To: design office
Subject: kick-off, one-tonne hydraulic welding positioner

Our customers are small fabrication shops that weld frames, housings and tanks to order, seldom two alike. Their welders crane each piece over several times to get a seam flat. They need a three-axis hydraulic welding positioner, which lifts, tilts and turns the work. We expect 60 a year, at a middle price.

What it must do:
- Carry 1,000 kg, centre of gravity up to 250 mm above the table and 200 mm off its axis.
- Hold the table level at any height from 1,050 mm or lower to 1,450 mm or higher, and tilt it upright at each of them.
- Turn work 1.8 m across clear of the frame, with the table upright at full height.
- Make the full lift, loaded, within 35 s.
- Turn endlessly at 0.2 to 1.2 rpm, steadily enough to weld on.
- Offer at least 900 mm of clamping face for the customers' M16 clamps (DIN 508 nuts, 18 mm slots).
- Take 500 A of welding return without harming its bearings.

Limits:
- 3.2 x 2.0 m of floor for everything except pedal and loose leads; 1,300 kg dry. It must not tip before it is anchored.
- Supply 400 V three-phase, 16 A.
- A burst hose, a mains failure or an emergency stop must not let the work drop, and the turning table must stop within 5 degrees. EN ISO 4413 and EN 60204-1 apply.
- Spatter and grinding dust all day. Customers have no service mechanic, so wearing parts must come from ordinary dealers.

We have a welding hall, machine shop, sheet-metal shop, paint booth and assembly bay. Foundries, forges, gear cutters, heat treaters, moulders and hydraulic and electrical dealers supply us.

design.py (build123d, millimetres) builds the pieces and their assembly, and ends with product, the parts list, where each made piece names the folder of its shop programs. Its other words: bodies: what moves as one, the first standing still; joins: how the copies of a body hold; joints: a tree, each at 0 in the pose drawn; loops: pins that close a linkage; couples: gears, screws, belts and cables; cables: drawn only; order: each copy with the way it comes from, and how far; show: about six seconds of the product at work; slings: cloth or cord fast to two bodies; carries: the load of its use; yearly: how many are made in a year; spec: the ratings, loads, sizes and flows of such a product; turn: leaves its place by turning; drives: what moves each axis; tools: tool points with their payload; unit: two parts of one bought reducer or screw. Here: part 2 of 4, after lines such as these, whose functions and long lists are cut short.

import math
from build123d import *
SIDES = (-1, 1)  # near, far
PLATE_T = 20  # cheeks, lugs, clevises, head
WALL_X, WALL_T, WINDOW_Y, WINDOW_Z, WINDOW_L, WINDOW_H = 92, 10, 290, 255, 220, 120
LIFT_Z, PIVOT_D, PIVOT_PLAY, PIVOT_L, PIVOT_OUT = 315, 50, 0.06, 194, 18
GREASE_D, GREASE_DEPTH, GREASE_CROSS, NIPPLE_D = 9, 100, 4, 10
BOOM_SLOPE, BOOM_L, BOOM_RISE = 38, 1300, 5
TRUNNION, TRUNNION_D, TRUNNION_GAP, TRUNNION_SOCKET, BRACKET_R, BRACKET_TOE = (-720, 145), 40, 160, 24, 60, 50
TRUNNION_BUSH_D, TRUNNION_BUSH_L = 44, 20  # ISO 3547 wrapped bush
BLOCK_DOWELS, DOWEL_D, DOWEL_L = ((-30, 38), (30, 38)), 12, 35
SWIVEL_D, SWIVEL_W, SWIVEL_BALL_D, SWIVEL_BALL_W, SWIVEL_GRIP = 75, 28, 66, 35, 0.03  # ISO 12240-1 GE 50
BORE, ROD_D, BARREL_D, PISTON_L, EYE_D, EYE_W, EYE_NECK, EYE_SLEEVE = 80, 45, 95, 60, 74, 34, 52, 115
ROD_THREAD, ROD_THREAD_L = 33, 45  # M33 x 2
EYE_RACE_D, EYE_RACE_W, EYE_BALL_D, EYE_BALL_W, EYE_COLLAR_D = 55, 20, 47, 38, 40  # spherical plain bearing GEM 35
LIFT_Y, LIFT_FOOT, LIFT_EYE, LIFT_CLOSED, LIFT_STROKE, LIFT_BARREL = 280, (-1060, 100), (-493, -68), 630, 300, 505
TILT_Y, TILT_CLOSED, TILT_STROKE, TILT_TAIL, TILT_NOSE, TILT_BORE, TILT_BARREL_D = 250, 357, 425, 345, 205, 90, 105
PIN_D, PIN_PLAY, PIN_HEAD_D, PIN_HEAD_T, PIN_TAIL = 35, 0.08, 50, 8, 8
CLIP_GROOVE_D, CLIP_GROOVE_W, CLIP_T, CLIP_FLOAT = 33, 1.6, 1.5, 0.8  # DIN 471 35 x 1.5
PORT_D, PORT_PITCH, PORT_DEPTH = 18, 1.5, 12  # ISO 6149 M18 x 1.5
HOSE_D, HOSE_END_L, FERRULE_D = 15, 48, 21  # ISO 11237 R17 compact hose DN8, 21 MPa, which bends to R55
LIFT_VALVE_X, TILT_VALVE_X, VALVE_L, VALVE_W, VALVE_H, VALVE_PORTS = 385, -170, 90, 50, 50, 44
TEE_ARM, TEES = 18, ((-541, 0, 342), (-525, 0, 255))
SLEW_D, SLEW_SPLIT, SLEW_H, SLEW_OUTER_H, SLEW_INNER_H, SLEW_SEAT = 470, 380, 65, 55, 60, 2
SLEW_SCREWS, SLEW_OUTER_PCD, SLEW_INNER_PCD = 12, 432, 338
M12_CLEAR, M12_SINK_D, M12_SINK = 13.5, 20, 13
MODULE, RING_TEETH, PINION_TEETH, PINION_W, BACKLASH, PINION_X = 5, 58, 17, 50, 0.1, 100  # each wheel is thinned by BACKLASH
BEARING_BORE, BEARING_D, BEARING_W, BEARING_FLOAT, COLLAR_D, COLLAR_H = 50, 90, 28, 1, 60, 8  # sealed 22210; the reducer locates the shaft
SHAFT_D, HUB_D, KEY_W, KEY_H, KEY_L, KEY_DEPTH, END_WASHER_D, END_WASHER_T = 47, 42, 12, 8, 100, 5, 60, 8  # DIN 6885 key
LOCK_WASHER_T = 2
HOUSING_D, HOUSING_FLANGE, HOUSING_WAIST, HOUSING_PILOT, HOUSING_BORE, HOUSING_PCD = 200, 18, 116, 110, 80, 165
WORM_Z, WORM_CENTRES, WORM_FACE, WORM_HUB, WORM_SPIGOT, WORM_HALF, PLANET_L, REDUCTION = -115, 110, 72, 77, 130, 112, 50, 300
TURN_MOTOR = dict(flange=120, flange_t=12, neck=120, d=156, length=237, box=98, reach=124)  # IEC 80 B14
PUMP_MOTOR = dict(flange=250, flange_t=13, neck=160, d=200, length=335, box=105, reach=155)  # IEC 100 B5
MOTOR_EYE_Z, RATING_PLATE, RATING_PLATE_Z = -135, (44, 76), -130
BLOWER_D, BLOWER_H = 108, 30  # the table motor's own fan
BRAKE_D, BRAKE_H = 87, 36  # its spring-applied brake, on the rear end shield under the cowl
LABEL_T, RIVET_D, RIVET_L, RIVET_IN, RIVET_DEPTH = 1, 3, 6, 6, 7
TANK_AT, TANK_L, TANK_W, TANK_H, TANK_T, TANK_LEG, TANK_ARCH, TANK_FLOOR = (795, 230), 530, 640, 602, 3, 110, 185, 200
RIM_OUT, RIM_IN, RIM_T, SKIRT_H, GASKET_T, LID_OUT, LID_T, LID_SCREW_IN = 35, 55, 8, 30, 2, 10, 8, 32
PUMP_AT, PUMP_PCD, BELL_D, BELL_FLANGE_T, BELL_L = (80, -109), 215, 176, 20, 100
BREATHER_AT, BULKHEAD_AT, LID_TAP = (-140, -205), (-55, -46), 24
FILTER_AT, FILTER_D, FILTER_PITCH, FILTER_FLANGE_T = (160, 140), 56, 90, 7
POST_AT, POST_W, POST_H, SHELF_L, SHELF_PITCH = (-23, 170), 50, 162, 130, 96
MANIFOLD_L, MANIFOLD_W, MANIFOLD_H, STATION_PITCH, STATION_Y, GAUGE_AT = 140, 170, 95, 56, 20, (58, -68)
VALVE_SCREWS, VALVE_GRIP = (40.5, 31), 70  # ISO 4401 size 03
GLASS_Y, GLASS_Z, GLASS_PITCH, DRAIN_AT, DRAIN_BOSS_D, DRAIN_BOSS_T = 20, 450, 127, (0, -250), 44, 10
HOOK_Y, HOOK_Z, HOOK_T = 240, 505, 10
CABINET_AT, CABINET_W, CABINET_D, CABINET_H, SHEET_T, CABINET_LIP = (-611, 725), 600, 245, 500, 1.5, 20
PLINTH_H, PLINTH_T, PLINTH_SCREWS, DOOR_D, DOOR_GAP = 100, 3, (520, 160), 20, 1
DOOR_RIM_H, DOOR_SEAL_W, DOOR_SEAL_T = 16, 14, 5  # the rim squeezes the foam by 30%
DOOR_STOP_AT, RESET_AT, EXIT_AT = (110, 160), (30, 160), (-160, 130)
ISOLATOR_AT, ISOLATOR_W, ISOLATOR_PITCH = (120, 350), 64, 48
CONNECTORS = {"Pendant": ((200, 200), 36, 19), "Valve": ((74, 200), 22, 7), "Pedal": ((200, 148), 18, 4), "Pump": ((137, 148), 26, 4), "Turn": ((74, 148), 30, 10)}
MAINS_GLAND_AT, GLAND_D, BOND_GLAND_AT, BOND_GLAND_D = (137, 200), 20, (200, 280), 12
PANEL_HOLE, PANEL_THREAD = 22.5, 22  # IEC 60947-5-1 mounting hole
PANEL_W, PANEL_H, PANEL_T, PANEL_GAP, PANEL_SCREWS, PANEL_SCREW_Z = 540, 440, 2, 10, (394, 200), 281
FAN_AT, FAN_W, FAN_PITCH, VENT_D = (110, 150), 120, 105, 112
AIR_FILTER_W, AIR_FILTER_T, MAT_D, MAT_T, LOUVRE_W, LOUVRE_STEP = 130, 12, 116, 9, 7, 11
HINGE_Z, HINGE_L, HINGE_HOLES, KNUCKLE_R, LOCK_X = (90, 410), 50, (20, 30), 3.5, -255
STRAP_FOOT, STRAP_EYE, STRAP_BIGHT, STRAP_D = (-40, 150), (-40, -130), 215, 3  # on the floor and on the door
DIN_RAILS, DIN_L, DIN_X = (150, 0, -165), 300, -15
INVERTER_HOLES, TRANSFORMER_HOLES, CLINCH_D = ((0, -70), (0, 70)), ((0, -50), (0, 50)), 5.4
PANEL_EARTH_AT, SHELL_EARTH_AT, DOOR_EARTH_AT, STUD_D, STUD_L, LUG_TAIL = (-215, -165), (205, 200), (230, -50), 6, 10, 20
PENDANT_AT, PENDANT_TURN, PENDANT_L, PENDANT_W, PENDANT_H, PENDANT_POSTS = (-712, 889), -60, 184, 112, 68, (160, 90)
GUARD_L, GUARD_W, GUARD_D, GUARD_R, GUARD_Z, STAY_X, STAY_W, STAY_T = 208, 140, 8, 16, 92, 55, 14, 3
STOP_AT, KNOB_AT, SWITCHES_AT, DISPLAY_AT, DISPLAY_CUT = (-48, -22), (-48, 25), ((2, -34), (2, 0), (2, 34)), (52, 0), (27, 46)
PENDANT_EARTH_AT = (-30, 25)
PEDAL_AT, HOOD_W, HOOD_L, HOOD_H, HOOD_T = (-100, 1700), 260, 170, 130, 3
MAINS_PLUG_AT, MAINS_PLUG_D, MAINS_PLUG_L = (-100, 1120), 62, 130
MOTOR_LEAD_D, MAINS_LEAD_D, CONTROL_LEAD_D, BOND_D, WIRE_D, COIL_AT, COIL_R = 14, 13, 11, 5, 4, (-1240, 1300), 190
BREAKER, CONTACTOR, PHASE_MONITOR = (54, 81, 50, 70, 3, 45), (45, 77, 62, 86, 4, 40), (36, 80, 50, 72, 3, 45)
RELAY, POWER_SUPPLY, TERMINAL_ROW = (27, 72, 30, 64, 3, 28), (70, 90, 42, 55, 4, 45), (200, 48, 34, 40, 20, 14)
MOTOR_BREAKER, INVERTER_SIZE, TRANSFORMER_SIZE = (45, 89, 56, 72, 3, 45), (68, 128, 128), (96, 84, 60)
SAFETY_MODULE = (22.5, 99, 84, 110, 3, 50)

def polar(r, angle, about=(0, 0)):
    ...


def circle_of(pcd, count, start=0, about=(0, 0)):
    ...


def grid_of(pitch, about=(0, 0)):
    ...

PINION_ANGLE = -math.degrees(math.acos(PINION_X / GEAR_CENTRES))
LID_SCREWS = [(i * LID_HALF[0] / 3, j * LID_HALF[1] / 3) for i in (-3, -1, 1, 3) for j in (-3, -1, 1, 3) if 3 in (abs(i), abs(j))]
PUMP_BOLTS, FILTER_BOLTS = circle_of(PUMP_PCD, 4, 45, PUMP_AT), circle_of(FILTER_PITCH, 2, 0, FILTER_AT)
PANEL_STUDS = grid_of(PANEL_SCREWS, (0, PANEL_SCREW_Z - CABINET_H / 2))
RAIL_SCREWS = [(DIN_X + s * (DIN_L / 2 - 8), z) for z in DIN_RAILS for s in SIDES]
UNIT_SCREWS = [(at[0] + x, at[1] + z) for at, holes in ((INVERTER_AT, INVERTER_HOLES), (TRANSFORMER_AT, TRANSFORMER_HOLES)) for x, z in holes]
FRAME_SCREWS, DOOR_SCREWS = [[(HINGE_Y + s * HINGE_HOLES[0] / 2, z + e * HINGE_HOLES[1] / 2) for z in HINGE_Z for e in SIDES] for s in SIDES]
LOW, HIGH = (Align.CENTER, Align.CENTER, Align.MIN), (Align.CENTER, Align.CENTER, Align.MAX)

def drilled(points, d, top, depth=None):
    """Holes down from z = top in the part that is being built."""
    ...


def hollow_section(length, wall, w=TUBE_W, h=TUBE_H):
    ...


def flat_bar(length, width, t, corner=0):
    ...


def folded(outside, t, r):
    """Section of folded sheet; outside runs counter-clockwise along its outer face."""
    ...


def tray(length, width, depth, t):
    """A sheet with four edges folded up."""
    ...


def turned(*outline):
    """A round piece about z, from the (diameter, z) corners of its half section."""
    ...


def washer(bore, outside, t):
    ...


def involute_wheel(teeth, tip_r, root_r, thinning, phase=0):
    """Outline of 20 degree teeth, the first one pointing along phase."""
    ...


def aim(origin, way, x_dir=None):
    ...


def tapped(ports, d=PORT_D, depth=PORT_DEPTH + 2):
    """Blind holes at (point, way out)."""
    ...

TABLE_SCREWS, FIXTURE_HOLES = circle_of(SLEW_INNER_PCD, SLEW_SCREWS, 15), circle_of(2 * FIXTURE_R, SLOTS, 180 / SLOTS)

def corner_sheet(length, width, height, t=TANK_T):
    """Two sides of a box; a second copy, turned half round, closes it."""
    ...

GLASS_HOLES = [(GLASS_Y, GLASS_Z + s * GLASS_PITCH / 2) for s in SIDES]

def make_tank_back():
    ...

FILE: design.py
def make_tank_front():
    with BuildPart() as wall:
        add(make_tank_back())
        add(tapped([((-TANK_L / 2, *p), (-1, 0, 0)) for p in GLASS_HOLES], 10.5, TANK_T), mode=Mode.SUBTRACT)
    return wall.part


def make_tank_floor():
    with BuildPart() as floor:
        add(flat_bar(TANK_L - 2 * TANK_T, TANK_W - 2 * TANK_T, TANK_T, TANK_T))
        add(drilled([DRAIN_AT], PORT_D + 2, TANK_T), mode=Mode.SUBTRACT)
    return floor.part


def make_drain_boss():
    return turned((PORT_D, 0), (DRAIN_BOSS_D, 0), (DRAIN_BOSS_D, DRAIN_BOSS_T), (PORT_D, DRAIN_BOSS_T))


def tank_frame(out, t, screw_d):
    with BuildPart() as frame:
        with BuildSketch():
            RectangleRounded(TANK_L + 2 * out, TANK_W + 2 * out, 2 * TANK_T)
            RectangleRounded(TANK_L - 2 * RIM_IN, TANK_W - 2 * RIM_IN, 10, mode=Mode.SUBTRACT)
        extrude(amount=t)
        add(drilled(LID_SCREWS, screw_d, t), mode=Mode.SUBTRACT)
    return frame.part


def make_tank_rim():
    return tank_frame(RIM_OUT, RIM_T, 8)


def make_lid_gasket():
    return tank_frame(0, GASKET_T, 17)


def make_bell_gasket():
    with BuildPart() as gasket:
        with BuildSketch():
            Circle(PUMP_MOTOR["flange"] / 2)
            Circle(BELL_D / 2 + 1, mode=Mode.SUBTRACT)
            with Locations(*circle_of(PUMP_PCD, 4, 45)):
                Circle(10, mode=Mode.SUBTRACT)
        extrude(amount=GASKET_T)
    return gasket.part


def make_rim_skirt():
    return corner_sheet(TANK_L + 2 * RIM_OUT, TANK_W + 2 * RIM_OUT, SKIRT_H)


def make_tank_hook():
    with BuildPart() as hook:
        with BuildSketch() as outline:
            Polygon((0, 22), (16, 22), (16, 0), (32, 0), (32, 40), (12, 60), (0, 60), align=None)  # a sling goes in from below
            fillet(outline.vertices().filter_by_position(Axis.X, 15, 33), 5)
        extrude(amount=HOOK_T)
    return hook.part


def make_tank_lid():
    with BuildPart() as lid:
        add(flat_bar(TANK_L + 2 * LID_OUT, TANK_W + 2 * LID_OUT, LID_T, 5))
        add(drilled(LID_SCREWS, 9, LID_T), mode=Mode.SUBTRACT)
        add(drilled([PUMP_AT], BELL_D + 2, LID_T), mode=Mode.SUBTRACT)
        add(drilled(PUMP_BOLTS, M12_CLEAR, LID_T), mode=Mode.SUBTRACT)
        add(drilled([BREATHER_AT, BULKHEAD_AT], LID_TAP, LID_T), mode=Mode.SUBTRACT)
        add(drilled([FILTER_AT], FILTER_D + 2, LID_T), mode=Mode.SUBTRACT)
        add(drilled(FILTER_BOLTS, 8, LID_T), mode=Mode.SUBTRACT)
    return lid.part


def make_valve_post():
    return hollow_section(POST_H, TANK_T, POST_W, POST_W)


def make_valve_shelf():
    with BuildPart() as shelf:
        add(flat_bar(SHELF_L, SHELF_L, LID_T, 5))
        add(drilled([*grid_of((SHELF_PITCH, SHELF_PITCH)), (0, 0)], 9, LID_T), mode=Mode.SUBTRACT)  # the middle one vents the post
    return shelf.part


# ---------------------------------------------------------------- cabinet and pendant
def make_plinth():
    with BuildPart() as plinth:
        add(tray(CABINET_W, CABINET_D, PLINTH_H, PLINTH_T))
        add(drilled(grid_of(PLINTH_SCREWS), 6.6, PLINTH_T), mode=Mode.SUBTRACT)
    return plinth.part


FAN_HOLES, EXIT_HOLES = [grid_of((FAN_PITCH, FAN_PITCH), at) for at in (FAN_AT, EXIT_AT)]
OPENING_W, OPENING_H = CABINET_W - 2 * CABINET_LIP, CABINET_H - 2 * CABINET_LIP


def make_cabinet_shell():
    x, y = CABINET_W / 2, CABINET_D
    with BuildPart() as shell:
        with BuildSketch(Plane.XY.offset(SHEET_T)):
            add(folded([(CABINET_LIP - x, y), (-x, y), (-x, 0), (x, 0), (x, y), (x - CABINET_LIP, y)], SHEET_T, SHEET_T))
        extrude(amount=CABINET_H - 2 * SHEET_T, dir=(0, 0, 1))
        with BuildSketch(Plane.YZ.offset(-x)):
            with Locations(*[at for at, _, _ in CONNECTORS.values()]):
                Circle(PANEL_HOLE / 2)
            with Locations(MAINS_GLAND_AT):
                Circle(GLAND_D / 2 + 0.25)
            with Locations(ISOLATOR_AT):
                Circle(6)
                with GridLocations(ISOLATOR_PITCH, ISOLATOR_PITCH, 2, 2):
                    Circle(2.25)
        extrude(amount=SHEET_T, mode=Mode.SUBTRACT)
        with BuildSketch(Plane.YZ.offset(x)):
            with Locations(FAN_AT):
                Circle(VENT_D / 2)
            with Locations(BOND_GLAND_AT):
                Circle(BOND_GLAND_D / 2 + 0.25)
            with Locations(*FAN_HOLES):
                Circle(2.25)
            with Locations(*FRAME_SCREWS):
                Circle(CLINCH_D / 2)
            with Locations(SHELL_EARTH_AT):
                Circle(STUD_D / 2)
        extrude(amount=-SHEET_T, mode=Mode.SUBTRACT)
        add(tapped([((u, 0, v + CABINET_H / 2), (0, -1, 0)) for u, v in PANEL_STUDS], 6.6, SHEET_T), mode=Mode.SUBTRACT)
    return shell.part


def make_cabinet_roof():
    y, lip = CABINET_D / 2, OPENING_W - 0.5
    with BuildPart() as roof:
        add(flat_bar(CABINET_W, CABINET_D, SHEET_T, 2 * SHEET_T))
        with Locations((0, y)):
            Box(lip + 2 * SHEET_T, 6 * SHEET_T, SHEET_T, align=LOW, mode=Mode.SUBTRACT)  # bend reliefs; they are welded shut
        with BuildSketch(Plane.YZ):
            add(folded([(0, 0), (y, 0), (y, CABINET_LIP)], SHEET_T, SHEET_T))
        extrude(amount=lip / 2, both=True)  # with the shell's lips it frames the opening
    return roof.part


def make_cabinet_floor():
    with BuildPart() as floor:
        add(make_cabinet_roof())
        add(drilled(grid_of(PLINTH_SCREWS), 6.6, SHEET_T), mode=Mode.SUBTRACT)
        add(drilled([(STRAP_FOOT[0], STRAP_FOOT[1] - CABINET_D / 2)], STUD_D, SHEET_T), mode=Mode.SUBTRACT)
    return floor.part


def make_door_rim():
    return corner_sheet(OPENING_W + 2 * SHEET_T, OPENING_H + 2 * SHEET_T, DOOR_RIM_H, SHEET_T)


DOOR_Y = CABINET_D + DOOR_GAP + DOOR_D


def make_cabinet_door():
    with BuildPart() as door:
        add(tray(CABINET_W, CABINET_H, DOOR_D, SHEET_T))  # its open corners lie outside the seal
        add(drilled([(LOCK_X, 0), DOOR_STOP_AT, RESET_AT], PANEL_HOLE, SHEET_T), mode=Mode.SUBTRACT)
        add(drilled([DOOR_EARTH_AT, STRAP_EYE], STUD_D, SHEET_T), mode=Mode.SUBTRACT)
        add(drilled([EXIT_AT], VENT_D, SHEET_T), mode=Mode.SUBTRACT)
        add(drilled(EXIT_HOLES, 4.5, SHEET_T), mode=Mode.SUBTRACT)
        add(tapped([((CABINET_W / 2, z - CABINET_H / 2, DOOR_Y - y), (1, 0, 0)) for y, z in DOOR_SCREWS], CLINCH_D, SHEET_T), mode=Mode.SUBTRACT)
    return door.part


def make_gear_panel():
    with BuildPart() as panel:
        add(flat_bar(PANEL_W, PANEL_H, PANEL_T, 5))
        add(drilled(PANEL_STUDS, 6.6, PANEL_T), mode=Mode.SUBTRACT)
        add(drilled(RAIL_SCREWS + UNIT_SCREWS, CLINCH_D, PANEL_T), mode=Mode.SUBTRACT)
        add(drilled([PANEL_EARTH_AT], STUD_D, PANEL_T), mode=Mode.SUBTRACT)
    return panel.part


PENDANT_GLAND_Z = 22


def make_pendant_case():
    with BuildPart() as case:
        add(tray(PENDANT_L, PENDANT_W, PENDANT_H, SHEET_T))  # its corner gaps are welded shut with the stays
        add(drilled([PENDANT_EARTH_AT], STUD_D, SHEET_T), mode=Mode.SUBTRACT)
        add(tapped([((-PENDANT_L / 2, 0, PENDANT_GLAND_Z), (-1, 0, 0))], GLAND_D + 0.5, SHEET_T), mode=Mode.SUBTRACT)
    return case.part


def make_pendant_face():
    with BuildPart() as face:
        with BuildSketch():
            RectangleRounded(PENDANT_L, PENDANT_W, 2 * SHEET_T)
            with Locations(STOP_AT, KNOB_AT, *SWITCHES_AT):
                Circle(PANEL_HOLE / 2, mode=Mode.SUBTRACT)
            with Locations(DISPLAY_AT):
                Rectangle(*DISPLAY_CUT, mode=Mode.SUBTRACT)
            with Locations(*grid_of(PENDANT_POSTS)):
                Circle(2.25, mode=Mode.SUBTRACT)
        extrude(amount=SHEET_T)
    return face.part


PILLAR_D, PILLAR_L, PILLAR_TAP, PILLAR_DRILL = 8, PENDANT_H - SHEET_T, 9, 13


def make_pendant_post():
    with BuildPart() as post:
        Cylinder(PILLAR_D / 2, PILLAR_L, align=LOW)
        add(drilled([(0, 0)], 3.3, PILLAR_L, PILLAR_DRILL), mode=Mode.SUBTRACT)
        add(drilled([(0, 0)], 4, PILLAR_L, PILLAR_TAP), mode=Mode.SUBTRACT)
    return post.part


GUARD_SEAM = 0.6  # a butt weld closes it


def make_pendant_guard():
    x, y = GUARD_L / 2, GUARD_W / 2
    with BuildPart() as guard:
        with BuildLine() as path:
            FilletPolyline((GUARD_SEAM / 2, -y), (x, -y), (x, y), (-x, y), (-x, -y), (-GUARD_SEAM / 2, -y), radius=GUARD_R)
        with BuildSketch(Plane.YZ.offset(GUARD_SEAM / 2)):
            with Locations((-y, 0)):
                Circle(GUARD_D / 2)
        sweep(path=path.line)
    return guard.part


def make_guard_stay():
    reach, drop = (GUARD_W - PENDANT_W + GUARD_D) / 2, GUARD_Z - GUARD_D / 2 - PENDANT_H + 16
    with BuildPart() as stay:
        with BuildSketch(Plane.YZ):
            add(folded([(reach + 2, 0), (0, 0), (0, -drop)], STAY_T, STAY_T))
        extrude(amount=STAY_W / 2, both=True)
    return stay.part


# ---------------------------------------------------------------- bought: cylinders
def cylinder_tube(start, end, floor, stroke, bore, outside):
    with BuildPart() as tube:
        with Locations(aim((start, 0, 0), (1, 0, 0))):
            Cylinder(outside / 2, end - start, align=LOW)
        chamfer(tube.edges().filter_by(GeomType.CIRCLE), 3)
        with Locations(aim((start + 14, 0, 0), (1, 0, 0))):
            add(washer(outside - 2, outside + 2, 3), mode=Mode.SUBTRACT)  # seam of the end cap
        add(tapped([((floor, 0, 0), (-1, 0, 0))], bore, stroke + PISTON_L), mode=Mode.SUBTRACT)
        add(tapped([((floor, 0, 0), (-1, 0, 0))], ROD_D + 0.1, end - floor), mode=Mode.SUBTRACT)
    return tube.part


def swivel_ball(bore, d, width):
    with BuildPart() as ball:
        Sphere(d / 2)
        Box(d + 2, d + 2, width, mode=Mode.INTERSECT)
        Cylinder(bore / 2, d, mode=Mode.SUBTRACT)
    return ball.part


EYE_NIPPLE = ((0, 0, EYE_D / 2), (0, 0, 1))


def cylinder_eye(way):
    with BuildPart() as eye:
        with BuildSketch(Plane.XZ):
            Circle(EYE_D / 2)
            with Locations((way * EYE_NECK / 2, 0)):
                Rectangle(EYE_NECK, ROD_D + 7 + 12 * (way > 0))
        extrude(amount=EYE_W / 2, both=True)
        Sphere(EYE_BALL_D / 2 + 0.05, rotation=(90, 0, 0), mode=Mode.SUBTRACT)
        add(tapped([((0, s * EYE_W / 2, 0), (0, s, 0)) for s in SIDES], EYE_RACE_D - 2, (EYE_W - EYE_RACE_W) / 2), mode=Mode.SUBTRACT)
        add(tapped([EYE_NIPPLE], NIPPLE_D, 8), mode=Mode.SUBTRACT)
        add(tapped([EYE_NIPPLE], GREASE_CROSS, EYE_D / 2), mode=Mode.SUBTRACT)
    return eye.part


def make_eye_ball():
    with BuildPart() as ball:
        add(swivel_ball(PIN_D, EYE_BALL_D, EYE_BALL_W))
        with Locations((0, 0, -EYE_BALL_W / 2)):
            add(washer(PIN_D, EYE_COLLAR_D, EYE_BALL_W))
    return ball.part


LIFT_FLOOR, TILT_FLOOR = EYE_NECK + 33, 25 - TILT_TAIL
TILT_GLAND = TILT_FLOOR + TILT_STROKE + PISTON_L  # where the bore ends


def make_lift_barrel():
    with BuildPart() as barrel:
        add(cylinder_tube(EYE_NECK, LIFT_BARREL, LIFT_FLOOR, LIFT_STROKE, BORE, BARREL_D))
        add(cylinder_eye(1))
    return barrel.part


def make_tilt_barrel():
    with BuildPart() as barrel:
        with BuildSketch(Plane.YZ):
            RectangleRounded(TRUNNION_GAP - 2, TILT_BARREL_D + 20, 22)
            Circle(TILT_BARREL_D / 2 - 2, mode=Mode.SUBTRACT)
        extrude(amount=34, both=True)  # trunnion collar
        add(cylinder_tube(-TILT_TAIL, TILT_NOSE, TILT_FLOOR, TILT_STROKE, TILT_BORE, TILT_BARREL_D))
        add(tapped([((0, s * (TRUNNION_GAP / 2 - 1), 0), (0, s, 0)) for s in SIDES], TRUNNION_BUSH_D, TRUNNION_SOCKET), mode=Mode.SUBTRACT)
    return barrel.part


def make_trunnion_bush():
    return washer(TRUNNION_D + 0.02, TRUNNION_BUSH_D, TRUNNION_BUSH_L)


ROD_SHOULDER = ((-EYE_SLEEVE, 0, 0), (-1, 0, 0))


def piston_rod(length, bore):
    """From the eye's pin back to the piston."""
    with BuildPart() as rod:
        with Locations(aim((-length, 0, 0), (1, 0, 0))):
            Cylinder(bore / 2 - 0.05, PISTON_L, align=LOW)
            Cylinder(ROD_D / 2, length - EYE_SLEEVE, align=LOW)
            Cylinder(ROD_THREAD / 2, length - EYE_SLEEVE + ROD_THREAD_L, align=LOW)
    return rod.part


def make_lift_rod():
    return piston_rod(LIFT_CLOSED - LIFT_FLOOR, BORE)


def make_tilt_rod():
    return piston_rod(TILT_CLOSED - TILT_FLOOR, TILT_BORE)


def make_rod_eye():
    with BuildPart() as eye:
        with Locations(aim((-EYE_SLEEVE, 0, 0), (1, 0, 0))):
            add(turned((0, 0), (55, 0), (58, 2), (58, 16), (54, 17), (54, 19), (58, 20), (58, EYE_SLEEVE - EYE_NECK - 3), (52, EYE_SLEEVE - EYE_NECK), (0, EYE_SLEEVE - EYE_NECK)))
        add(cylinder_eye(-1))
        add(tapped([ROD_SHOULDER], ROD_THREAD, ROD_THREAD_L + 4), mode=Mode.SUBTRACT)
        add(tapped([((36 - EYE_SLEEVE, *polar(29, 130)), (0, *polar(1, 130)))], 10, 5), mode=Mode.SUBTRACT)  # its sunk locking screw
    return eye.part


def valve_ports(x, up, hand, barrel_d):
    return [((x + s * VALVE_PORTS / 2, hand * VALVE_W / 2, up * (barrel_d + VALVE_H) / 2), (0, hand, 0)) for s in SIDES]


NEAR_VALVE, FAR_VALVE, TILT_VALVE = (LIFT_VALVE_X, -1, 1, BARREL_D), (LIFT_VALVE_X, -1, -1, BARREL_D), (TILT_VALVE_X, 1, -1, TILT_BARREL_D)


def holding_valve(x, up, hand, barrel_d, *far_ports):
    """Valve block on a barrel, with its cartridges and a steel line to each port that doesn't lie under it."""
    with BuildPart() as valve:
        with Locations((x, 0, up * ((barrel_d + VALVE_H) / 2 - 4))):
            Box(VALVE_L, VALVE_W, VALVE_H + 8)
        fillet(valve.edges().filter_by(Axis.X), 4)
        with Locations(aim((x, 0, 0), (1, 0, 0))):
            Cylinder(barrel_d / 2, VALVE_L, mode=Mode.SUBTRACT)  # its pad is welded to the barrel
        for at, _ in valve_ports(x, up, -hand, barrel_d):
            with BuildSketch(Plane(origin=at, z_dir=(0, -hand, 0))):
                RegularPolygon(14, 6)
            extrude(amount=24)
        for port in far_ports:
            with Locations(aim((port, 0, up * (barrel_d / 2 + 19)), (x - port, 0, 0))):
                Cylinder(7, abs(x - port), align=LOW)
            with Locations(aim((port, 0, up * barrel_d / 2), (0, 0, up))):
                add(turned((0, 0), (30, 0), (30, 30), (22, 30), (22, 40), (0, 40)))  # banjo
        add(tapped(valve_ports(x, up, hand, barrel_d)), mode=Mode.SUBTRACT)
    return valve.part


def make_near_lift_valve():
    return holding_valve(*NEAR_VALVE, LIFT_FLOOR)


def make_far_lift_valve():
    return holding_valve(*FAR_VALVE, LIFT_FLOOR)


def make_tilt_valve():
    return holding_valve(*TILT_VALVE, TILT_FLOOR, TILT_GLAND)  # the rod side's line passes over the trunnion collar


def make_hose_end():
    with BuildPart() as end:
        add(turned((8, -PORT_DEPTH), (PORT_D, -PORT_DEPTH), (PORT_D, 20), (FERRULE_D, 22), (FERRULE_D, HOSE_END_L), (8, HOSE_END_L)))
        with BuildSketch():
            RegularPolygon(12, 6, major_radius=False)
            Circle(4, mode=Mode.SUBTRACT)
        extrude(amount=16)
    return end.part


TEE_PORTS = [((0, -TEE_ARM, 0), (0, -1, 0)), ((0, TEE_ARM, 0), (0, 1, 0)), ((0, 0, TEE_ARM + 8), (0, 0, 1))]


def make_hose_tee():
    with BuildPart() as tee:
        for at, way in TEE_PORTS:
            add(tapped([(at, way)], 24, Vector(at).length))
        for at, way in TEE_PORTS:
            add(tapped([(at, way)], 8, Vector(at).length), mode=Mode.SUBTRACT)
        add(tapped(TEE_PORTS), mode=Mode.SUBTRACT)
    return tee.part


# ---------------------------------------------------------------- bought: motors and gears
def motor_box_z(m):
    return -0.19 * m["d"] - m["flange_t"] - 0.55 * m["box"]


def motor_gland(m):
    return m["box"] / 2 + 20, m["reach"] - 28, motor_box_z(m)


def motor_housing(m):
    d, front, back = m["d"], -0.19 * m["d"] - m["flange_t"], 0.5 * m["d"] - m["length"]
    with BuildPart() as housing:
        with BuildSketch(Plane.XY.offset(front)):
            Circle(0.43 * d)
            with PolarLocations(0.45 * d, 28):
                Rectangle(0.09 * d, 0.022 * d)
        extrude(amount=back - front)
        Cylinder(m["flange"] / 2, m["flange_t"], align=HIGH)
        Cylinder(m["neck"] / 2, -front, align=HIGH)
        with BuildSketch(Plane.XZ.offset(-m["reach"])):
            with Locations((0, motor_box_z(m))):
                RectangleRounded(m["box"] - 6, m["box"] - 6, 8)
        extrude(amount=m["reach"] - 0.3 * d)  # terminal box
        with BuildSketch(Plane.XZ.offset(12 - m["reach"])):
            with Locations((0, motor_box_z(m))):
                RectangleRounded(m["box"], m["box"], 10)
        extrude(amount=10)  # flange of its lid
        add(tapped([((u, m["reach"] + 2, z), (0, 1, 0)) for u, z in grid_of((m["box"] - 22, m["box"] - 22), (0, motor_box_z(m)))], 8, 2))  # the lid's screws
        add(tapped([(motor_gland(m), (1, 0, 0))], 24, 26))
        add(drilled([(0, 0)], 0.5 * d, front - 5, front - back - 10), mode=Mode.SUBTRACT)  # stator bore
        add(drilled([(0, 0)], 20.2, 0, m["length"]), mode=Mode.SUBTRACT)
    return housing.part


def motor_cowl(m):
    d, z = m["d"], -m["length"]
    with BuildPart() as cowl:
        add(turned((0, z), (0.74 * d, z), (0.98 * d, z + 0.16 * d), (0.98 * d, z + 0.3 * d), (d, z + 0.31 * d), (d, z + 0.5 * d), (0.82 * d, z + 0.5 * d),
                   (0.82 * d, z + 0.5 * d - 2), (0.96 * d, z + 0.5 * d - 2), (0.96 * d, z + 0.16 * d + 1), (0.72 * d, z + 2), (0, z + 2)))
        cell = 0.1 * d
        with BuildSketch(Plane.XY.offset(z)):
            with Locations(*[(i * cell, j * cell) for i in range(-3, 4) for j in range(-3, 4) if 0 < math.hypot(i, j) < 3.1]):
                Rectangle(0.6 * cell, 0.6 * cell)
        extrude(amount=2, mode=Mode.SUBTRACT)  # air grille
        add(tapped([((*polar(d / 2 + 3, a), z + 0.42 * d), (*polar(1, a), 0)) for a in range(60, 360, 90)], 9, 4))  # its screws
    return cowl.part


def motor_rotor(m, nose, tail):
    d = m["d"]
    with BuildPart() as rotor:
        add(drilled([(0, 0)], 20, nose, nose + m["length"] - tail * d))
        add(drilled([(0, 0)], 0.5 * d - 1, -0.19 * d - m["flange_t"] - 10, m["length"] - 0.69 * d - m["flange_t"] - 20))
    return rotor.part


def make_turn_motor():
    return motor_housing(TURN_MOTOR)


def make_turn_motor_cowl():
    return motor_cowl(TURN_MOTOR)


def make_turn_motor_rotor():
    with BuildPart() as rotor:
        add(motor_rotor(TURN_MOTOR, PLANET_L + 2 * WORM_HALF - 20, 0.28))
        add(drilled([(0, 0)], 44, PLANET_L + WORM_HALF + 40, 80))  # worm
    return rotor.part


def make_turn_motor_brake():
    return washer(20.2, BRAKE_D, BRAKE_H)


def make_turn_motor_fan():
    with BuildPart() as fan:  # it runs at full speed however slowly the table turns
        add(washer(BLOWER_D - 6, BLOWER_D, BLOWER_H))
        Cylinder(22, BLOWER_H - 2, align=LOW)
        with PolarLocations(0, 2, angular_range=180):
            Box(BLOWER_D - 2, 5, 3, align=LOW)
        with PolarLocations(34, 5):
            with Locations((0, 0, 17)):
                Box(28, 22, 2, rotation=(40, 0, 0))
    return fan.part


def make_planetary_stage():
    return turned((20.2, 0), (120, 0), (120, 10), (112, 12), (112, PLANET_L - 10), (124, PLANET_L - 8), (124, PLANET_L), (20.2, PLANET_L))


WORM_SCREWS = [(*p, WORM_FACE) for p in circle_of(HOUSING_PCD, 4, PINION_ANGLE)]
WHEEL_D = 2 * (WORM_CENTRES - 23)


def make_worm_case():
    with BuildPart() as case:
        with BuildSketch():
            with Locations((0, -20)):
                RectangleRounded(2 * WORM_HALF, 2 * WORM_CENTRES + 60, 18)
        extrude(amount=WORM_FACE - 14, both=True)
        with Locations((0, -WORM_CENTRES - 50, 0)):
            with GridLocations(22, 0, 8, 1):
                Box(12, 24, 2 * WORM_FACE - 52, mode=Mode.SUBTRACT)  # cooling ribs
        Cylinder(HOUSING_D / 2, 2 * WORM_FACE)
        Cylinder(WORM_SPIGOT / 2 - 0.02, 2 * WORM_FACE + 6)
        Cylinder(WHEEL_D / 2 + 3, 50, mode=Mode.SUBTRACT)
        Cylinder(END_WASHER_D / 2 + 0.1, 2 * WORM_HUB, mode=Mode.SUBTRACT)
        add(tapped([((-WORM_HALF, -WORM_CENTRES, 0), (-1, 0, 0))], 20.2, 2 * WORM_HALF - 15), mode=Mode.SUBTRACT)
        add(tapped([((-45, -WORM_CENTRES, 0), (-1, 0, 0))], 50, 90), mode=Mode.SUBTRACT)
        add(tapped([(p, (0, 0, 1)) for p in WORM_SCREWS], 12, 22), mode=Mode.SUBTRACT)
    return case.part


def make_worm_wheel():
    with BuildPart() as wheel:
        Cylinder(END_WASHER_D / 2, 2 * WORM_HUB)
        Cylinder(WHEEL_D / 2, 44)
        Cylinder(HUB_D / 2, 2 * WORM_HUB, mode=Mode.SUBTRACT)
        with Locations((HUB_D / 2 - KEY_DEPTH + KEY_H / 2 + 0.3, 0)):
            Box(KEY_H, KEY_W + 0.04, 2 * WORM_HUB, mode=Mode.SUBTRACT)
    return wheel.part


def make_slewing_outer_ring():
    holes = circle_of(SLEW_OUTER_PCD, SLEW_SCREWS, 15)
    with BuildPart() as ring:
        Cylinder(SLEW_D / 2, SLEW_OUTER_H, align=LOW)
        chamfer(ring.edges().filter_by(GeomType.CIRCLE), 1)
        add(drilled([(0, 0)], SLEW_SPLIT + 4, SLEW_OUTER_H), mode=Mode.SUBTRACT)
        with Locations((0, 0, SLEW_H / 2)):
            Torus(SLEW_SPLIT / 2, 10.05, mode=Mode.SUBTRACT)  # raceway
        add(drilled(holes, M12_CLEAR, SLEW_OUTER_H), mode=Mode.SUBTRACT)
        add(drilled(holes, M12_SINK_D, SLEW_OUTER_H, M12_SINK), mode=Mode.SUBTRACT)
        add(tapped([((*polar(SLEW_D / 2, -120), SLEW_H / 2), (*polar(1, -120), 0))], 24, 3), mode=Mode.SUBTRACT)  # ball plug
    return ring.part


SLEW_TAPS = [(*p, SLEW_H) for p in TABLE_SCREWS]


def make_slewing_inner_ring():
    pitch_r, low = MODULE * RING_TEETH / 2, SLEW_H - SLEW_INNER_H
    with BuildPart() as ring:
        with BuildSketch(Plane.XY.offset(low)):
            Circle(SLEW_SPLIT / 2 - 2)
            add(involute_wheel(RING_TEETH, pitch_r + 1.25 * MODULE, pitch_r - 0.7 * MODULE, -BACKLASH, PINION_ANGLE), mode=Mode.SUBTRACT)
        extrude(amount=SLEW_INNER_H, dir=(0, 0, 1))
        with Locations((0, 0, SLEW_H / 2)):
            Torus(SLEW_SPLIT / 2, 10)  # the row of balls
        add(tapped([(p, (0, 0, 1)) for p in SLEW_TAPS], 12, 24), mode=Mode.SUBTRACT)
    return ring.part


def make_bearing_outer_ring():
    return turned((78, 0), (BEARING_D, 0), (BEARING_D, BEARING_W), (78, BEARING_W), (78, 25), (82, 19), (82, 9), (78, 3))


def make_bearing_inner_ring():
    return turned((BEARING_BORE, 0), (60, 0), (60, 3.1), (77.9, 3.1), (81.9, 9.1), (81.9, 18.9), (77.9, 24.9), (60, 24.9), (60, BEARING_W), (BEARING_BORE, BEARING_W))


def make_swivel_race():
    with BuildPart() as race:
        Cylinder(SWIVEL_D / 2, SWIVEL_W)
        chamfer(race.edges().filter_by(GeomType.CIRCLE), 1)
        Sphere(SWIVEL_BALL_D / 2 + 0.04, mode=Mode.SUBTRACT)
    return race.part


def make_swivel_ball():
    return swivel_ball(PIVOT_D, SWIVEL_BALL_D, SWIVEL_BALL_W)


def make_key():
    with BuildPart() as key:
        with BuildSketch(Plane.YZ):
            SlotOverall(KEY_L, KEY_W, rotation=90)
        extrude(amount=KEY_H)
    return key.part


# ---------------------------------------------------------------- bought: power pack
def make_pump_motor():
    with BuildPart() as motor:
        add(motor_housing(PUMP_MOTOR))
        add(drilled(circle_of(PUMP_PCD, 4, 45), 14.5, 0, PUMP_MOTOR["flange_t"]), mode=Mode.SUBTRACT)
        r = PUMP_MOTOR["d"] / 2
        add(tapped([((-r - 4, 0, MOTOR_EYE_Z), (-1, 0, 0))], 20, 22))
        with Locations(aim((-r - 17, 0, MOTOR_EYE_Z), (0, 1, 0))):
            Torus(14, 4)  # lifting eye
        with Locations(aim((*polar(r + 1, 135), RATING_PLATE_Z), (*polar(1, 135), 0), (*polar(1, 45), 0))):
            Box(*RATING_PLATE, 20, align=HIGH)  # rating plate on its pad
    return motor.part


def make_pump_motor_cowl():
    return motor_cowl(PUMP_MOTOR)

def make_pump_motor_rotor():
    d = PUMP_MOTOR["d"]
    with BuildPart() as rotor:
        add(motor_rotor(PUMP_MOTOR, 60, 0.14))
        with Locations((0, 0, 0.3 * d - PUMP_MOTOR["length"])):
            with PolarLocations(0.2 * d, 6):
                Box(0.34 * d, 3, 0.2 * d)  # fan
    return rotor.part


PUMP_Z = -BELL_L - 45
PUMP_PORT = ((0, 42, PUMP_Z), (0, 1, 0))


def make_bell_housing():
    with BuildPart() as bell:
        add(turned((160, 0), (PUMP_MOTOR["flange"], 0), (PUMP_MOTOR["flange"], -BELL_FLANGE_T), (BELL_D, -BELL_FLANGE_T), (130, -BELL_L), (22, -BELL_L), (22, 10 - BELL_L), (118, 10 - BELL_L)))
        add(drilled(circle_of(PUMP_PCD, 4, 45), 14.5, 0, BELL_FLANGE_T), mode=Mode.SUBTRACT)
    return bell.part


def make_pump_coupling():
    return turned((20, -22), (65, -22), (65, -52), (60, -52), (60, -62), (65, -62), (65, -86), (18, -86), (18, -62), (20, -62))


def make_gear_pump():
    with BuildPart() as pump:
        with BuildSketch(Plane.XY.offset(-BELL_L)):
            RectangleRounded(100, 84, 22)
        extrude(amount=-90)
        add(drilled([(0, 0)], 18, -64, BELL_L - 64))
        add(drilled([(0, 0)], 26, -BELL_L - 90, 100))  # suction pipe
        add(tapped([PUMP_PORT]), mode=Mode.SUBTRACT)
    return pump.part


def make_strainer():
    with BuildPart() as strainer:
        add(drilled([(0, 0)], 64, -BELL_L - 190, 110))
    return strainer.part


FILTER_PORT = ((0, 38, 22), (0, 1, 0))


def make_return_filter():
    with BuildPart() as body:  # its cartridge comes out under the cap
        with BuildSketch():
            SlotCenterToCenter(FILTER_PITCH, 22)
        extrude(amount=FILTER_FLANGE_T)
        add(turned((0, -250), (FILTER_D, -250), (FILTER_D, 0), (68, 0), (68, 40), (62, 40), (60, 52), (0, 52)))
        add(tapped([FILTER_PORT], 28, 20))
        add(tapped([FILTER_PORT]), mode=Mode.SUBTRACT)
        add(drilled(circle_of(FILTER_PITCH, 2), 9, FILTER_FLANGE_T), mode=Mode.SUBTRACT)
    return body.part


def make_breather():
    return turned((14, -14), (LID_TAP, -14), (LID_TAP, 0), (84, 0), (84, 5), (50, 7), (50, 18), (78, 18), (80, 34), (66, 44), (0, 46), (0, 20), (14, 20))


BULKHEAD_PORTS = [((0, 0, 22), (0, 0, 1)), ((0, 0, -30), (0, 0, -1))]


def make_bulkhead():
    with BuildPart() as fitting:
        with BuildSketch():
            RegularPolygon(16, 6, major_radius=False)
        extrude(amount=22)
        Cylinder(LID_TAP / 2, 30, align=HIGH)
        Cylinder(5, 80, mode=Mode.SUBTRACT)
        add(tapped(BULKHEAD_PORTS), mode=Mode.SUBTRACT)
    return fitting.part


STATIONS = [STATION_Y + s * STATION_PITCH / 2 for s in SIDES]
VALVE_TAPS = [((*p, MANIFOLD_H), (0, 0, 1)) for y in STATIONS for p in grid_of(VALVE_SCREWS, (0, y))]
WORK_PORTS = [((-MANIFOLD_L / 2, y, z), (-1, 0, 0)) for y in STATIONS for z in (28, 66)]
SUPPLY_PORTS = [((-32, -MANIFOLD_W / 2, 35), (0, -1, 0)), ((MANIFOLD_L / 2, -30, 35), (1, 0, 0))]
MANIFOLD_TAPS = [((*p, 0), (0, 0, -1)) for p in grid_of((SHELF_PITCH, SHELF_PITCH))]


def make_manifold():
    with BuildPart() as block:
        Box(MANIFOLD_L, MANIFOLD_W, MANIFOLD_H, align=LOW)
        chamfer(block.edges().filter_by(Axis.Z), 3)
        with Locations((0, -58, MANIFOLD_H)):
            Box(84, 46, 42, align=LOW)  # relief valve
        with Locations(aim((-42, -58, MANIFOLD_H + 21), (-1, 0, 0))):
            add(turned((0, 0), (26, 0), (26, 30), (12, 30), (12, 44), (36, 44), (36, 60), (0, 60)))
        add(tapped(WORK_PORTS + SUPPLY_PORTS), mode=Mode.SUBTRACT)
        add(tapped(MANIFOLD_TAPS, 8, 16), mode=Mode.SUBTRACT)
        add(tapped(VALVE_TAPS, 5, 14), mode=Mode.SUBTRACT)
    return block.part


def make_valve_stack():
    with BuildPart() as stack:
        Box(104, 46, 38, align=LOW)  # double throttle
        with Locations((0, 0, 38)):
            Box(74, 45, 48, align=LOW)
        for s in SIDES:
            with Locations(aim((s * 37, 0, 62), (s, 0, 0))):
                add(turned((0, 0), (44, 0), (44, 54), (28, 56), (28, 72), (0, 72)))  # coil
            with Locations(aim((s * 52, 0, 19), (s, 0, 0))):
                Cylinder(9, 26, align=LOW)
            with Locations((s * 62, 0, 80)):
                Box(28, 28, 34, align=LOW)  # EN 175301-803 plug
        add(drilled(grid_of(VALVE_SCREWS), 5.5, 86), mode=Mode.SUBTRACT)
        add(drilled(grid_of(VALVE_SCREWS), 9.5, 86, 86 - VALVE_GRIP), mode=Mode.SUBTRACT)
    return stack.part


def make_pressure_gauge():
    with BuildPart() as gauge:
        Cylinder(6.5, 22, align=LOW)
        with Locations(aim((0, 14, 50), (0, -1, 0))):
            add(turned((0, 0), (63, 0), (63, 26), (68, 26), (68, 31), (59, 31), (59, 28), (0, 28)))
    return gauge.part


def make_level_glass():
    with BuildPart() as glass:
        with BuildSketch():
            SlotCenterToCenter(GLASS_PITCH, 36)
        extrude(amount=22)
        with BuildSketch(Plane.XY.offset(22)):
            SlotCenterToCenter(GLASS_PITCH - 50, 16)
        extrude(amount=-4, mode=Mode.SUBTRACT)
        add(drilled([(s * GLASS_PITCH / 2, 0) for s in SIDES], 10, 0, 16))  # hollow studs
    return glass.part


def make_drain_plug():
    with BuildPart() as plug:
        Cylinder(PORT_D / 2, DRAIN_BOSS_T, align=HIGH)
        with BuildSketch():
            RegularPolygon(12, 6, major_radius=False)
        extrude(amount=10)
    return plug.part


# ---------------------------------------------------------------- bought: switchgear
def make_isolator_plate():
    with BuildPart() as plate:
        add(flat_bar(ISOLATOR_W, ISOLATOR_W, 12, 4))
        add(drilled(grid_of((ISOLATOR_PITCH, ISOLATOR_PITCH)), 4.5, 12), mode=Mode.SUBTRACT)
    return plate.part


def make_isolator_knob():
    with BuildPart() as knob:
        add(turned((0, 12), (54, 12), (52, 24), (0, 24)))
        with BuildSketch(Plane.XY.offset(24)):
            SlotOverall(52, 12, rotation=90)
        extrude(amount=16, taper=5)
    return knob.part


ISOLATOR_TAPS = [((*p, -SHEET_T), (0, 0, 1)) for p in grid_of((ISOLATOR_PITCH, ISOLATOR_PITCH))]


def make_isolator_body():
    with BuildPart() as body:
        with Locations((0, 0, -SHEET_T)):
            Box(60, 60, 16, align=HIGH)
            Cylinder(27, 58, align=HIGH)
        add(tapped(ISOLATOR_TAPS, 4, 14), mode=Mode.SUBTRACT)
    return body.part


def panel_part(*above, below=16):
    """A part for a 22 mm panel hole; above is its outline over the panel."""
    return turned((0, -below), (PANEL_THREAD, -below), (PANEL_THREAD, 0), *above)


def hex_section(across_flats, bore, height):
    with BuildPart() as nut:
        with BuildSketch():
            RegularPolygon(across_flats / 2, 6, major_radius=False)
            Circle(bore / 2, mode=Mode.SUBTRACT)
        extrude(amount=height)
    return nut.part


def make_panel_nut():
    return hex_section(27, PANEL_THREAD, 5)


GLAND_THREAD_L, GLAND_H = 9, 24


def gland(d, cable_d):
    with BuildPart() as body:
        add(turned((cable_d, -GLAND_THREAD_L), (d, -GLAND_THREAD_L), (d, 0), (d, 8), (d + 3, 8), (d + 3, GLAND_H - 5), (cable_d + 3, GLAND_H), (cable_d, GLAND_H)))
        for z, height in ((0, 5), (9, 8)):
            with Locations((0, 0, z)):
                add(hex_section(d + 4, cable_d, height))
    return body.part


def make_socket(name):
    _, thread, poles = CONNECTORS[name]
    flange, outer = max(thread + 8, 28), min(poles, 12)
    with BuildPart() as socket:
        add(panel_part((flange, 0), (flange, 3), (thread, 3), (thread, 16), (0, 16)))
        contacts = circle_of(0.6 * thread, outer) + circle_of(0.3 * thread, poles - outer)
        add(drilled(contacts, 2.5, 16, 10), mode=Mode.SUBTRACT)  # sunk contacts: nothing live can be touched
    return socket.part


PLUG_L = 78


def make_plug(name):
    d = CONNECTORS[name][1]
    return turned((d, 5), (d + 8, 5), (d + 8, 24), (d + 1, 25), (d + 1, 48), (0.4 * d + 11, 50), (0.4 * d + 11, 60), (18, 64), (16, PLUG_L), (0, PLUG_L), (0, 16), (d, 16))


def make_stop_button():
    return panel_part((30, 0), (30, 8), (22, 8), (22, 14), (40, 14), (40, 22), (30, 27), (0, 28), below=36)


def make_reset_button():
    return panel_part((29, 0), (29, 10), (24, 10), (24, 8), (0, 8), below=36)


def make_speed_knob():
    return panel_part((29, 0), (29, 4), (22, 4), (20, 20), (0, 20), below=30)


def make_axis_switch():
    with BuildPart() as switch:
        add(panel_part((29, 0), (29, 7), (22, 9), (0, 9), below=36))
        with BuildSketch(Plane.XY.offset(9)):
            SlotOverall(22, 7)
        extrude(amount=11)
    return switch.part


def make_speed_display():
    with BuildPart() as display:
        Box(DISPLAY_CUT[0] + 4, DISPLAY_CUT[1] + 4, 3, align=LOW)
        Box(DISPLAY_CUT[0] - 0.2, DISPLAY_CUT[1] - 0.2, 20, align=HIGH)
        with Locations((0, 0, -SHEET_T)):
            Box(8, DISPLAY_CUT[1] + 1, 3, align=HIGH)  # spring catches
    return display.part


def make_door_lock():
    with BuildPart() as lock:
        add(panel_part((28, 0), (28, 3), (24, 5), (0, 5), below=DOOR_D + DOOR_GAP + SHEET_T))
        with Locations((0, 0, 5)):
            Box(3, 14, 6, mode=Mode.SUBTRACT)
    return lock.part


def make_lock_tongue():
    with BuildPart() as tongue:
        with BuildSketch(Plane.XY.offset(-DOOR_D - DOOR_GAP - SHEET_T - 3)):
            with Locations((-13, 0)):
                SlotCenterToCenter(26, 20)
        extrude(amount=1)
        extrude(tongue.faces().sort_by(Axis.Z)[-1], amount=2, taper=70)  # its ramp draws the door onto the seal
    return tongue.part


def hinge_leaf(s, knuckles):
    with BuildPart() as leaf:
        with Locations((s * 10.5, 0)):
            Box(15, HINGE_L, 2, align=LOW)
        for y, length in knuckles:
            with Locations(aim((0, y, KNUCKLE_R), (0, 1, 0))):
                Cylinder(KNUCKLE_R, length)
            with Locations((s * 2, y)):
                Box(4, length, 2, align=LOW)
        add(drilled([p for p in grid_of(HINGE_HOLES) if p[0] * s > 0], 4.3, 2), mode=Mode.SUBTRACT)
    return leaf.part


def make_hinge_frame_leaf():
    with BuildPart() as leaf:
        add(hinge_leaf(-1, [(s * 18, 14) for s in SIDES]))
        with Locations(aim((0, 0, KNUCKLE_R), (0, 1, 0))):
            Cylinder(1.5, HINGE_L)  # pin
    return leaf.part


def make_hinge_door_leaf():
    with BuildPart() as leaf:
        add(hinge_leaf(1, [(0, 21.8)]))
        with Locations(aim((0, 0, KNUCKLE_R), (0, 1, 0))):
            Cylinder(1.55, HINGE_L, mode=Mode.SUBTRACT)
    return leaf.part


FAN_TAPS = [((*p, 0), (0, 0, -1)) for p in grid_of((FAN_PITCH, FAN_PITCH))]


def make_cabinet_fan():
    with BuildPart() as fan:
        add(flat_bar(FAN_W, FAN_W, 38, 6))
        add(drilled([(0, 0)], FAN_W - 6, 38), mode=Mode.SUBTRACT)
        Cylinder(25, 36, align=LOW)
        with PolarLocations(0, 2, angular_range=180):
            Box(FAN_W - 2, 6, 4, align=LOW)
        with PolarLocations(39, 5):
            with Locations((0, 0, 21)):
                Box(32, 26, 2, rotation=(40, 0, 0))
        add(tapped(FAN_TAPS, 4, 14), mode=Mode.SUBTRACT)
    return fan.part


def make_air_filter():
    with BuildPart() as cover:
        add(flat_bar(AIR_FILTER_W, AIR_FILTER_W, AIR_FILTER_T, 8))
        add(drilled([(0, 0)], MAT_D, MAT_T), mode=Mode.SUBTRACT)
        with BuildSketch():
            with GridLocations(0, LOUVRE_STEP, 1, 9):
                Rectangle(MAT_D, LOUVRE_W)
            Circle(VENT_D / 2, mode=Mode.INTERSECT)
        extrude(amount=AIR_FILTER_T, mode=Mode.SUBTRACT)  # louvres
        add(drilled(grid_of((FAN_PITCH, FAN_PITCH)), 4.5, AIR_FILTER_T), mode=Mode.SUBTRACT)
    return cover.part


def make_filter_mat():
    return turned((0, 0), (MAT_D, 0), (MAT_D, MAT_T), (0, MAT_T))


def make_door_seal():
    with BuildPart() as seal:
        with BuildSketch():
            Rectangle(OPENING_W + SHEET_T + DOOR_SEAL_W, OPENING_H + SHEET_T + DOOR_SEAL_W)
            Rectangle(OPENING_W + SHEET_T - DOOR_SEAL_W, OPENING_H + SHEET_T - DOOR_SEAL_W, mode=Mode.SUBTRACT)
        extrude(amount=DOOR_SEAL_T)
    return seal.part


def make_din_rail():
    with BuildPart() as rail:  # EN 60715 TH35-7.5
        with BuildSketch(Plane.YZ):
            Polygon((-17.5, 7.5), (-17.5, 6.5), (-13.5, 6.5), (-13.5, 0), (13.5, 0), (13.5, 6.5), (17.5, 6.5), (17.5, 7.5), (12.5, 7.5), (12.5, 1), (-12.5, 1), (-12.5, 7.5), align=None)
        extrude(amount=DIN_L / 2, both=True)
        add(drilled([(s * (DIN_L / 2 - 8), 0) for s in SIDES], 4.5, 1), mode=Mode.SUBTRACT)
    return rail.part


def din_module(width, height, shoulder, depth, poles, nose):
    """A module on its rail clip, with a row of screw terminals above and below its nose."""
    with BuildPart() as module:
        with Locations((0, 0, 3)):
            Box(width, height, shoulder, align=LOW)
            Box(width, nose, depth, align=LOW)
        with BuildSketch(Plane.YZ):
            Polygon((-17, 3), (17, 3), (17, 6.5), (17.5, 6.5), (17.5, 7.5), (-17.5, 7.5), (-17.5, 6.5), (-17, 6.5), align=None)
        extrude(amount=width, both=True, mode=Mode.SUBTRACT)
        screws = [((k + 0.5 - poles / 2) * width / poles, s * (height + nose) / 4) for k in range(poles) for s in SIDES]
        add(drilled(screws, 5, 3 + shoulder, 5), mode=Mode.SUBTRACT)
    return module.part


def make_breaker():
    with BuildPart() as breaker:
        add(din_module(*BREAKER))
        with Locations((0, -6, 73)):
            Box(48, 8, 9, align=LOW)  # handle
    return breaker.part


def make_motor_breaker():
    with BuildPart() as breaker:
        add(din_module(*MOTOR_BREAKER))
        with Locations((0, -6, 75)):
            with GridLocations(18, 0, 2, 1):
                Box(14, 16, 4, align=LOW)  # start and stop
    return breaker.part


def make_contactor():
    return din_module(*CONTACTOR)


def make_phase_relay():
    return din_module(*PHASE_MONITOR)


def make_safety_relay():
    return din_module(*SAFETY_MODULE)


def make_plug_in_relay():
    return din_module(*RELAY)


def make_dc_supply():
    return din_module(*POWER_SUPPLY)


def make_terminal_row():
    return din_module(*TERMINAL_ROW)


def footed_unit(size, holes):
    with BuildPart() as unit:
        Box(*size, align=LOW)
        chamfer(unit.edges().group_by(Axis.Z)[-1], 4)
        Box(size[0] - 10, 2 * holes[1][1] + 12, 3, align=LOW)
        add(drilled(holes, 4.5, 3), mode=Mode.SUBTRACT)
    return unit.part


def make_inverter():
    with BuildPart() as inverter:
        add(footed_unit(INVERTER_SIZE, INVERTER_HOLES))
        with Locations((0, 32, 128)):
            Box(52, 44, 3, align=LOW)  # keypad
        with Locations((0, -25, 128)):
            with GridLocations(0, 8, 1, 5):
                Box(44, 3, 4, mode=Mode.SUBTRACT)
    return inverter.part


def make_transformer():
    with BuildPart() as transformer:
        add(footed_unit(TRANSFORMER_SIZE, TRANSFORMER_HOLES))
        Box(60, 66, 84, align=LOW)  # winding and terminals
    return transformer.part


def make_wire_duct():
    with BuildPart() as duct:
        Box(DIN_L, 30, 50, align=LOW)
        with Locations((0, 0, 2)):
            Box(DIN_L, 26, 46, align=LOW, mode=Mode.SUBTRACT)
        with Locations((0, 0, 26)):
            with GridLocations(20, 0, 14, 1):
                Box(8, 30, 36, mode=Mode.SUBTRACT)
    return duct.part


def make_foot_switch():
    with BuildPart() as switch:
        Box(HOOD_W, HOOD_L, HOOD_H, align=LOW)
        fillet(switch.edges().filter_by(Axis.Y).group_by(Axis.Z)[-1], 30)
        offset(amount=-HOOD_T, openings=switch.faces().sort_by(Axis.Y)[-1])  # the hood is open toward the foot only
        for s in SIDES:
            with BuildSketch(Plane.YZ.offset(s * HOOD_W / 4)):
                Polygon((-72, HOOD_T), (52, HOOD_T), (52, 24), (-50, 42), (-72, 42), align=None)
            extrude(amount=38, both=True)
    return switch.part


def make_mains_plug():
    return turned((0, 0), (26, 0), (30, 20), (52, 34), (MAINS_PLUG_D, 40), (MAINS_PLUG_D, 92), (56, 92), (56, MAINS_PLUG_L), (50, MAINS_PLUG_L), (50, 96), (0, 96))


# ---------------------------------------------------------------- bought: fasteners and small parts
def cap_screw(d, length):
    with BuildPart() as screw:
        Cylinder(d / 2, length, align=HIGH)
        Cylinder({5: 8.5, 8: 13, 12: 18}[d] / 2, d, align=LOW)
        with BuildSketch(Plane.XY.offset(d)):
            RegularPolygon({5: 4, 8: 6, 12: 10}[d] / 2, 6, major_radius=False)
        extrude(amount=-d / 2, mode=Mode.SUBTRACT)
    return screw.part


ACROSS_FLATS = {4: 7, 6: 10, 8: 13, 10: 16, 12: 18}


def hex_bolt(d, length):
    with BuildPart() as bolt:
        Cylinder(d / 2, length, align=HIGH)
        with BuildSketch():
            RegularPolygon(ACROSS_FLATS[d] / 2, 6, major_radius=False)
        extrude(amount={8: 5.3, 12: 7.5}[d])
    return bolt.part


def hex_nut(d, height):
    return hex_section(ACROSS_FLATS[d], d, height)


def pan_screw(d, length):
    head, high = {4: (8, 3.1), 6: (12, 4.6)}[d]
    return turned((0, -length), (d, -length), (d, 0), (head, 0), (head, 0.45 * high), (0.6 * head, high), (0, high))


def make_drive_rivet():
    return turned((0, -RIVET_L), (RIVET_D + 0.04, -RIVET_L), (RIVET_D + 0.04, 0), (5.4, 0), (5, 0.9), (3, 1.7), (0, 1.9))


def lock_washer(d):
    return washer(*{8: (8.7, 13.5), 12: (13, 19.5)}[d], LOCK_WASHER_T)


def make_earth_lug():
    with BuildPart() as lug:
        with BuildSketch():
            Circle(6)
            Rectangle(LUG_TAIL, 5, align=(Align.MIN, Align.CENTER))
            Circle(3.2, mode=Mode.SUBTRACT)
        extrude(amount=1)
        with Locations(aim((LUG_TAIL, 0, 3), (1, 0, 0))):
            Cylinder(2.8, 10, align=HIGH)  # crimp barrel
    return lug.part


def make_dowel():
    return turned((0, 0), (DOWEL_D, 0), (DOWEL_D, DOWEL_L), (0, DOWEL_L))


def make_circlip():
    with BuildPart() as clip:
        with BuildSketch():
            with Locations((0, 0.6)):
                Circle(CLIP_GROOVE_D / 2 + 3.4)
            Circle(CLIP_GROOVE_D / 2, mode=Mode.SUBTRACT)
            Rectangle(5, PIN_D, align=(Align.CENTER, Align.MAX), mode=Mode.SUBTRACT)
        extrude(amount=CLIP_T)
    return clip.part


def make_grease_nipple():
    with BuildPart() as nipple:
        add(turned((0, -5.5), (NIPPLE_D, -5.5), (NIPPLE_D, 0), (6, 3), (4.9, 5.8), (6.5, 6.8), (6.5, 7.9), (3.2, 10.5), (0, 10.5)))
        with BuildSketch():
            RegularPolygon(5.5, 6, major_radius=False)
        extrude(amount=3)
    return nipple.part


def make_panel_spacer():
    return washer(6.4, 12, PANEL_GAP)


def make_clinch_nut():
    return turned((4, -0.9), (CLINCH_D, -0.9), (CLINCH_D, 0), (7.9, 0), (7.9, 2), (4, 2))


def make_stud():
    return turned((0, 0), (STUD_D, 0), (STUD_D, STUD_L), (0, STUD_L))


def make_door_strap():
    """In the cabinet's frame; its bight lies on the floor."""
    (x0, y0), x1, y1, z1 = STRAP_FOOT, STRAP_EYE[0], DOOR_Y - SHEET_T - STRAP_D / 2, CABINET_H / 2 + STRAP_EYE[1]
    z0 = SHEET_T + STRAP_D / 2
    with BuildPart() as strap:
        with BuildLine() as path:
            run = Line((x0 - 5, y0, z0), (x0 - STRAP_BIGHT, y0, z0))
            for point, straight in (((x0 - STRAP_BIGHT, y0 + 40, z0), x1 - x0 + STRAP_BIGHT - 30), ((x1, y0 + 70, z0), 0), ((x1, y0 + 90, z0 + 15), 64), ((x1, y1, z1 - 5), 0)):
                run = TangentArc(run @ 1, point, tangent=run % 1)
                if straight:
                    run = Line(run @ 1, run @ 1 + (run % 1) * straight)
        with BuildSketch(Plane.YZ.offset(x0 - 5)):
            with Locations((y0, z0)):
                Circle(STRAP_D / 2 - 0.1)
        sweep(path=path.line)
        with Locations((x0, y0, SHEET_T), aim((x1, y1 + STRAP_D / 2, z1), (0, -1, 0))):
            add(washer(STUD_D, 12, STRAP_D))
    return strap.part


def make_wire_clip():
    with BuildPart() as clip:
        Box(16, 16, 1.5, align=LOW)
        Box(10, 8, 8, align=LOW)
        with Locations(aim((0, 0, 4.5), (1, 0, 0))):
            Cylinder(WIRE_D / 2 + 0.1, 10, mode=Mode.SUBTRACT)
    return clip.part


def make_dome_nut():
    with BuildPart() as nut:
        add(hex_nut(12, 9.6))
        add(turned((12, 9.6), (17, 9.6), (17, 16), (14, 21), (7, 23.5), (0, 24), (0, 14.4), (12, 14.4)))
    return nut.part


TRIM_T, TRIM_LAP = 2, 12


def make_window_trim():
    with BuildPart() as trim:
        for lining, mode in ((TRIM_T, Mode.ADD), (0, Mode.SUBTRACT)):
            with BuildSketch():
                SlotOverall(WINDOW_L + 2 * TRIM_LAP, WINDOW_H + 2 * TRIM_LAP)
                SlotOverall(WINDOW_L - 2 * lining, WINDOW_H - 2 * lining, mode=Mode.SUBTRACT)
            extrude(amount=WALL_T / 2 + lining, both=True, mode=mode)
    return trim.part


# ---------------------------------------------------------------- frames of the links, as they stand
def flank(y, t=PLATE_T, at=(0, 0)):
    """A plate drawn in side view, its middle at y."""
    return Location((at[0], y + t / 2, at[1]), (90, 0, 0))


def across(x, y=0, z=0):
    """A plate drawn in front view, standing from x rearward."""
    return aim((x, y, z), (1, 0, 0), (0, 1, 0))


def along_y(at, y, way, x_dir=(1, 0, 0)):
    return aim((at[0], y, at[1]), (0, way, 0), x_dir)


def spot(frame, x=0, y=0, z=0):
    return [round(v, 3) for v in (frame * Pos(x, y, z)).position]


def heading(frame, way=(1, 0, 0)):
    return [round(v, 5) for v in (frame * Pos(*way)).position - frame.position]


def ram(start, end):
    """Frames of a cylinder's barrel and rod, x along the rod, and its length from pin to pin."""
    line = Vector(end) - Vector(start)
    up = Vector(-line.Z, 0, line.X) * math.copysign(1, line.X)
    return aim(start, up, line), aim(end, up, line), line.length


BOOM = Location((0, 0, LIFT_Z), (0, BOOM_SLOPE, 0))
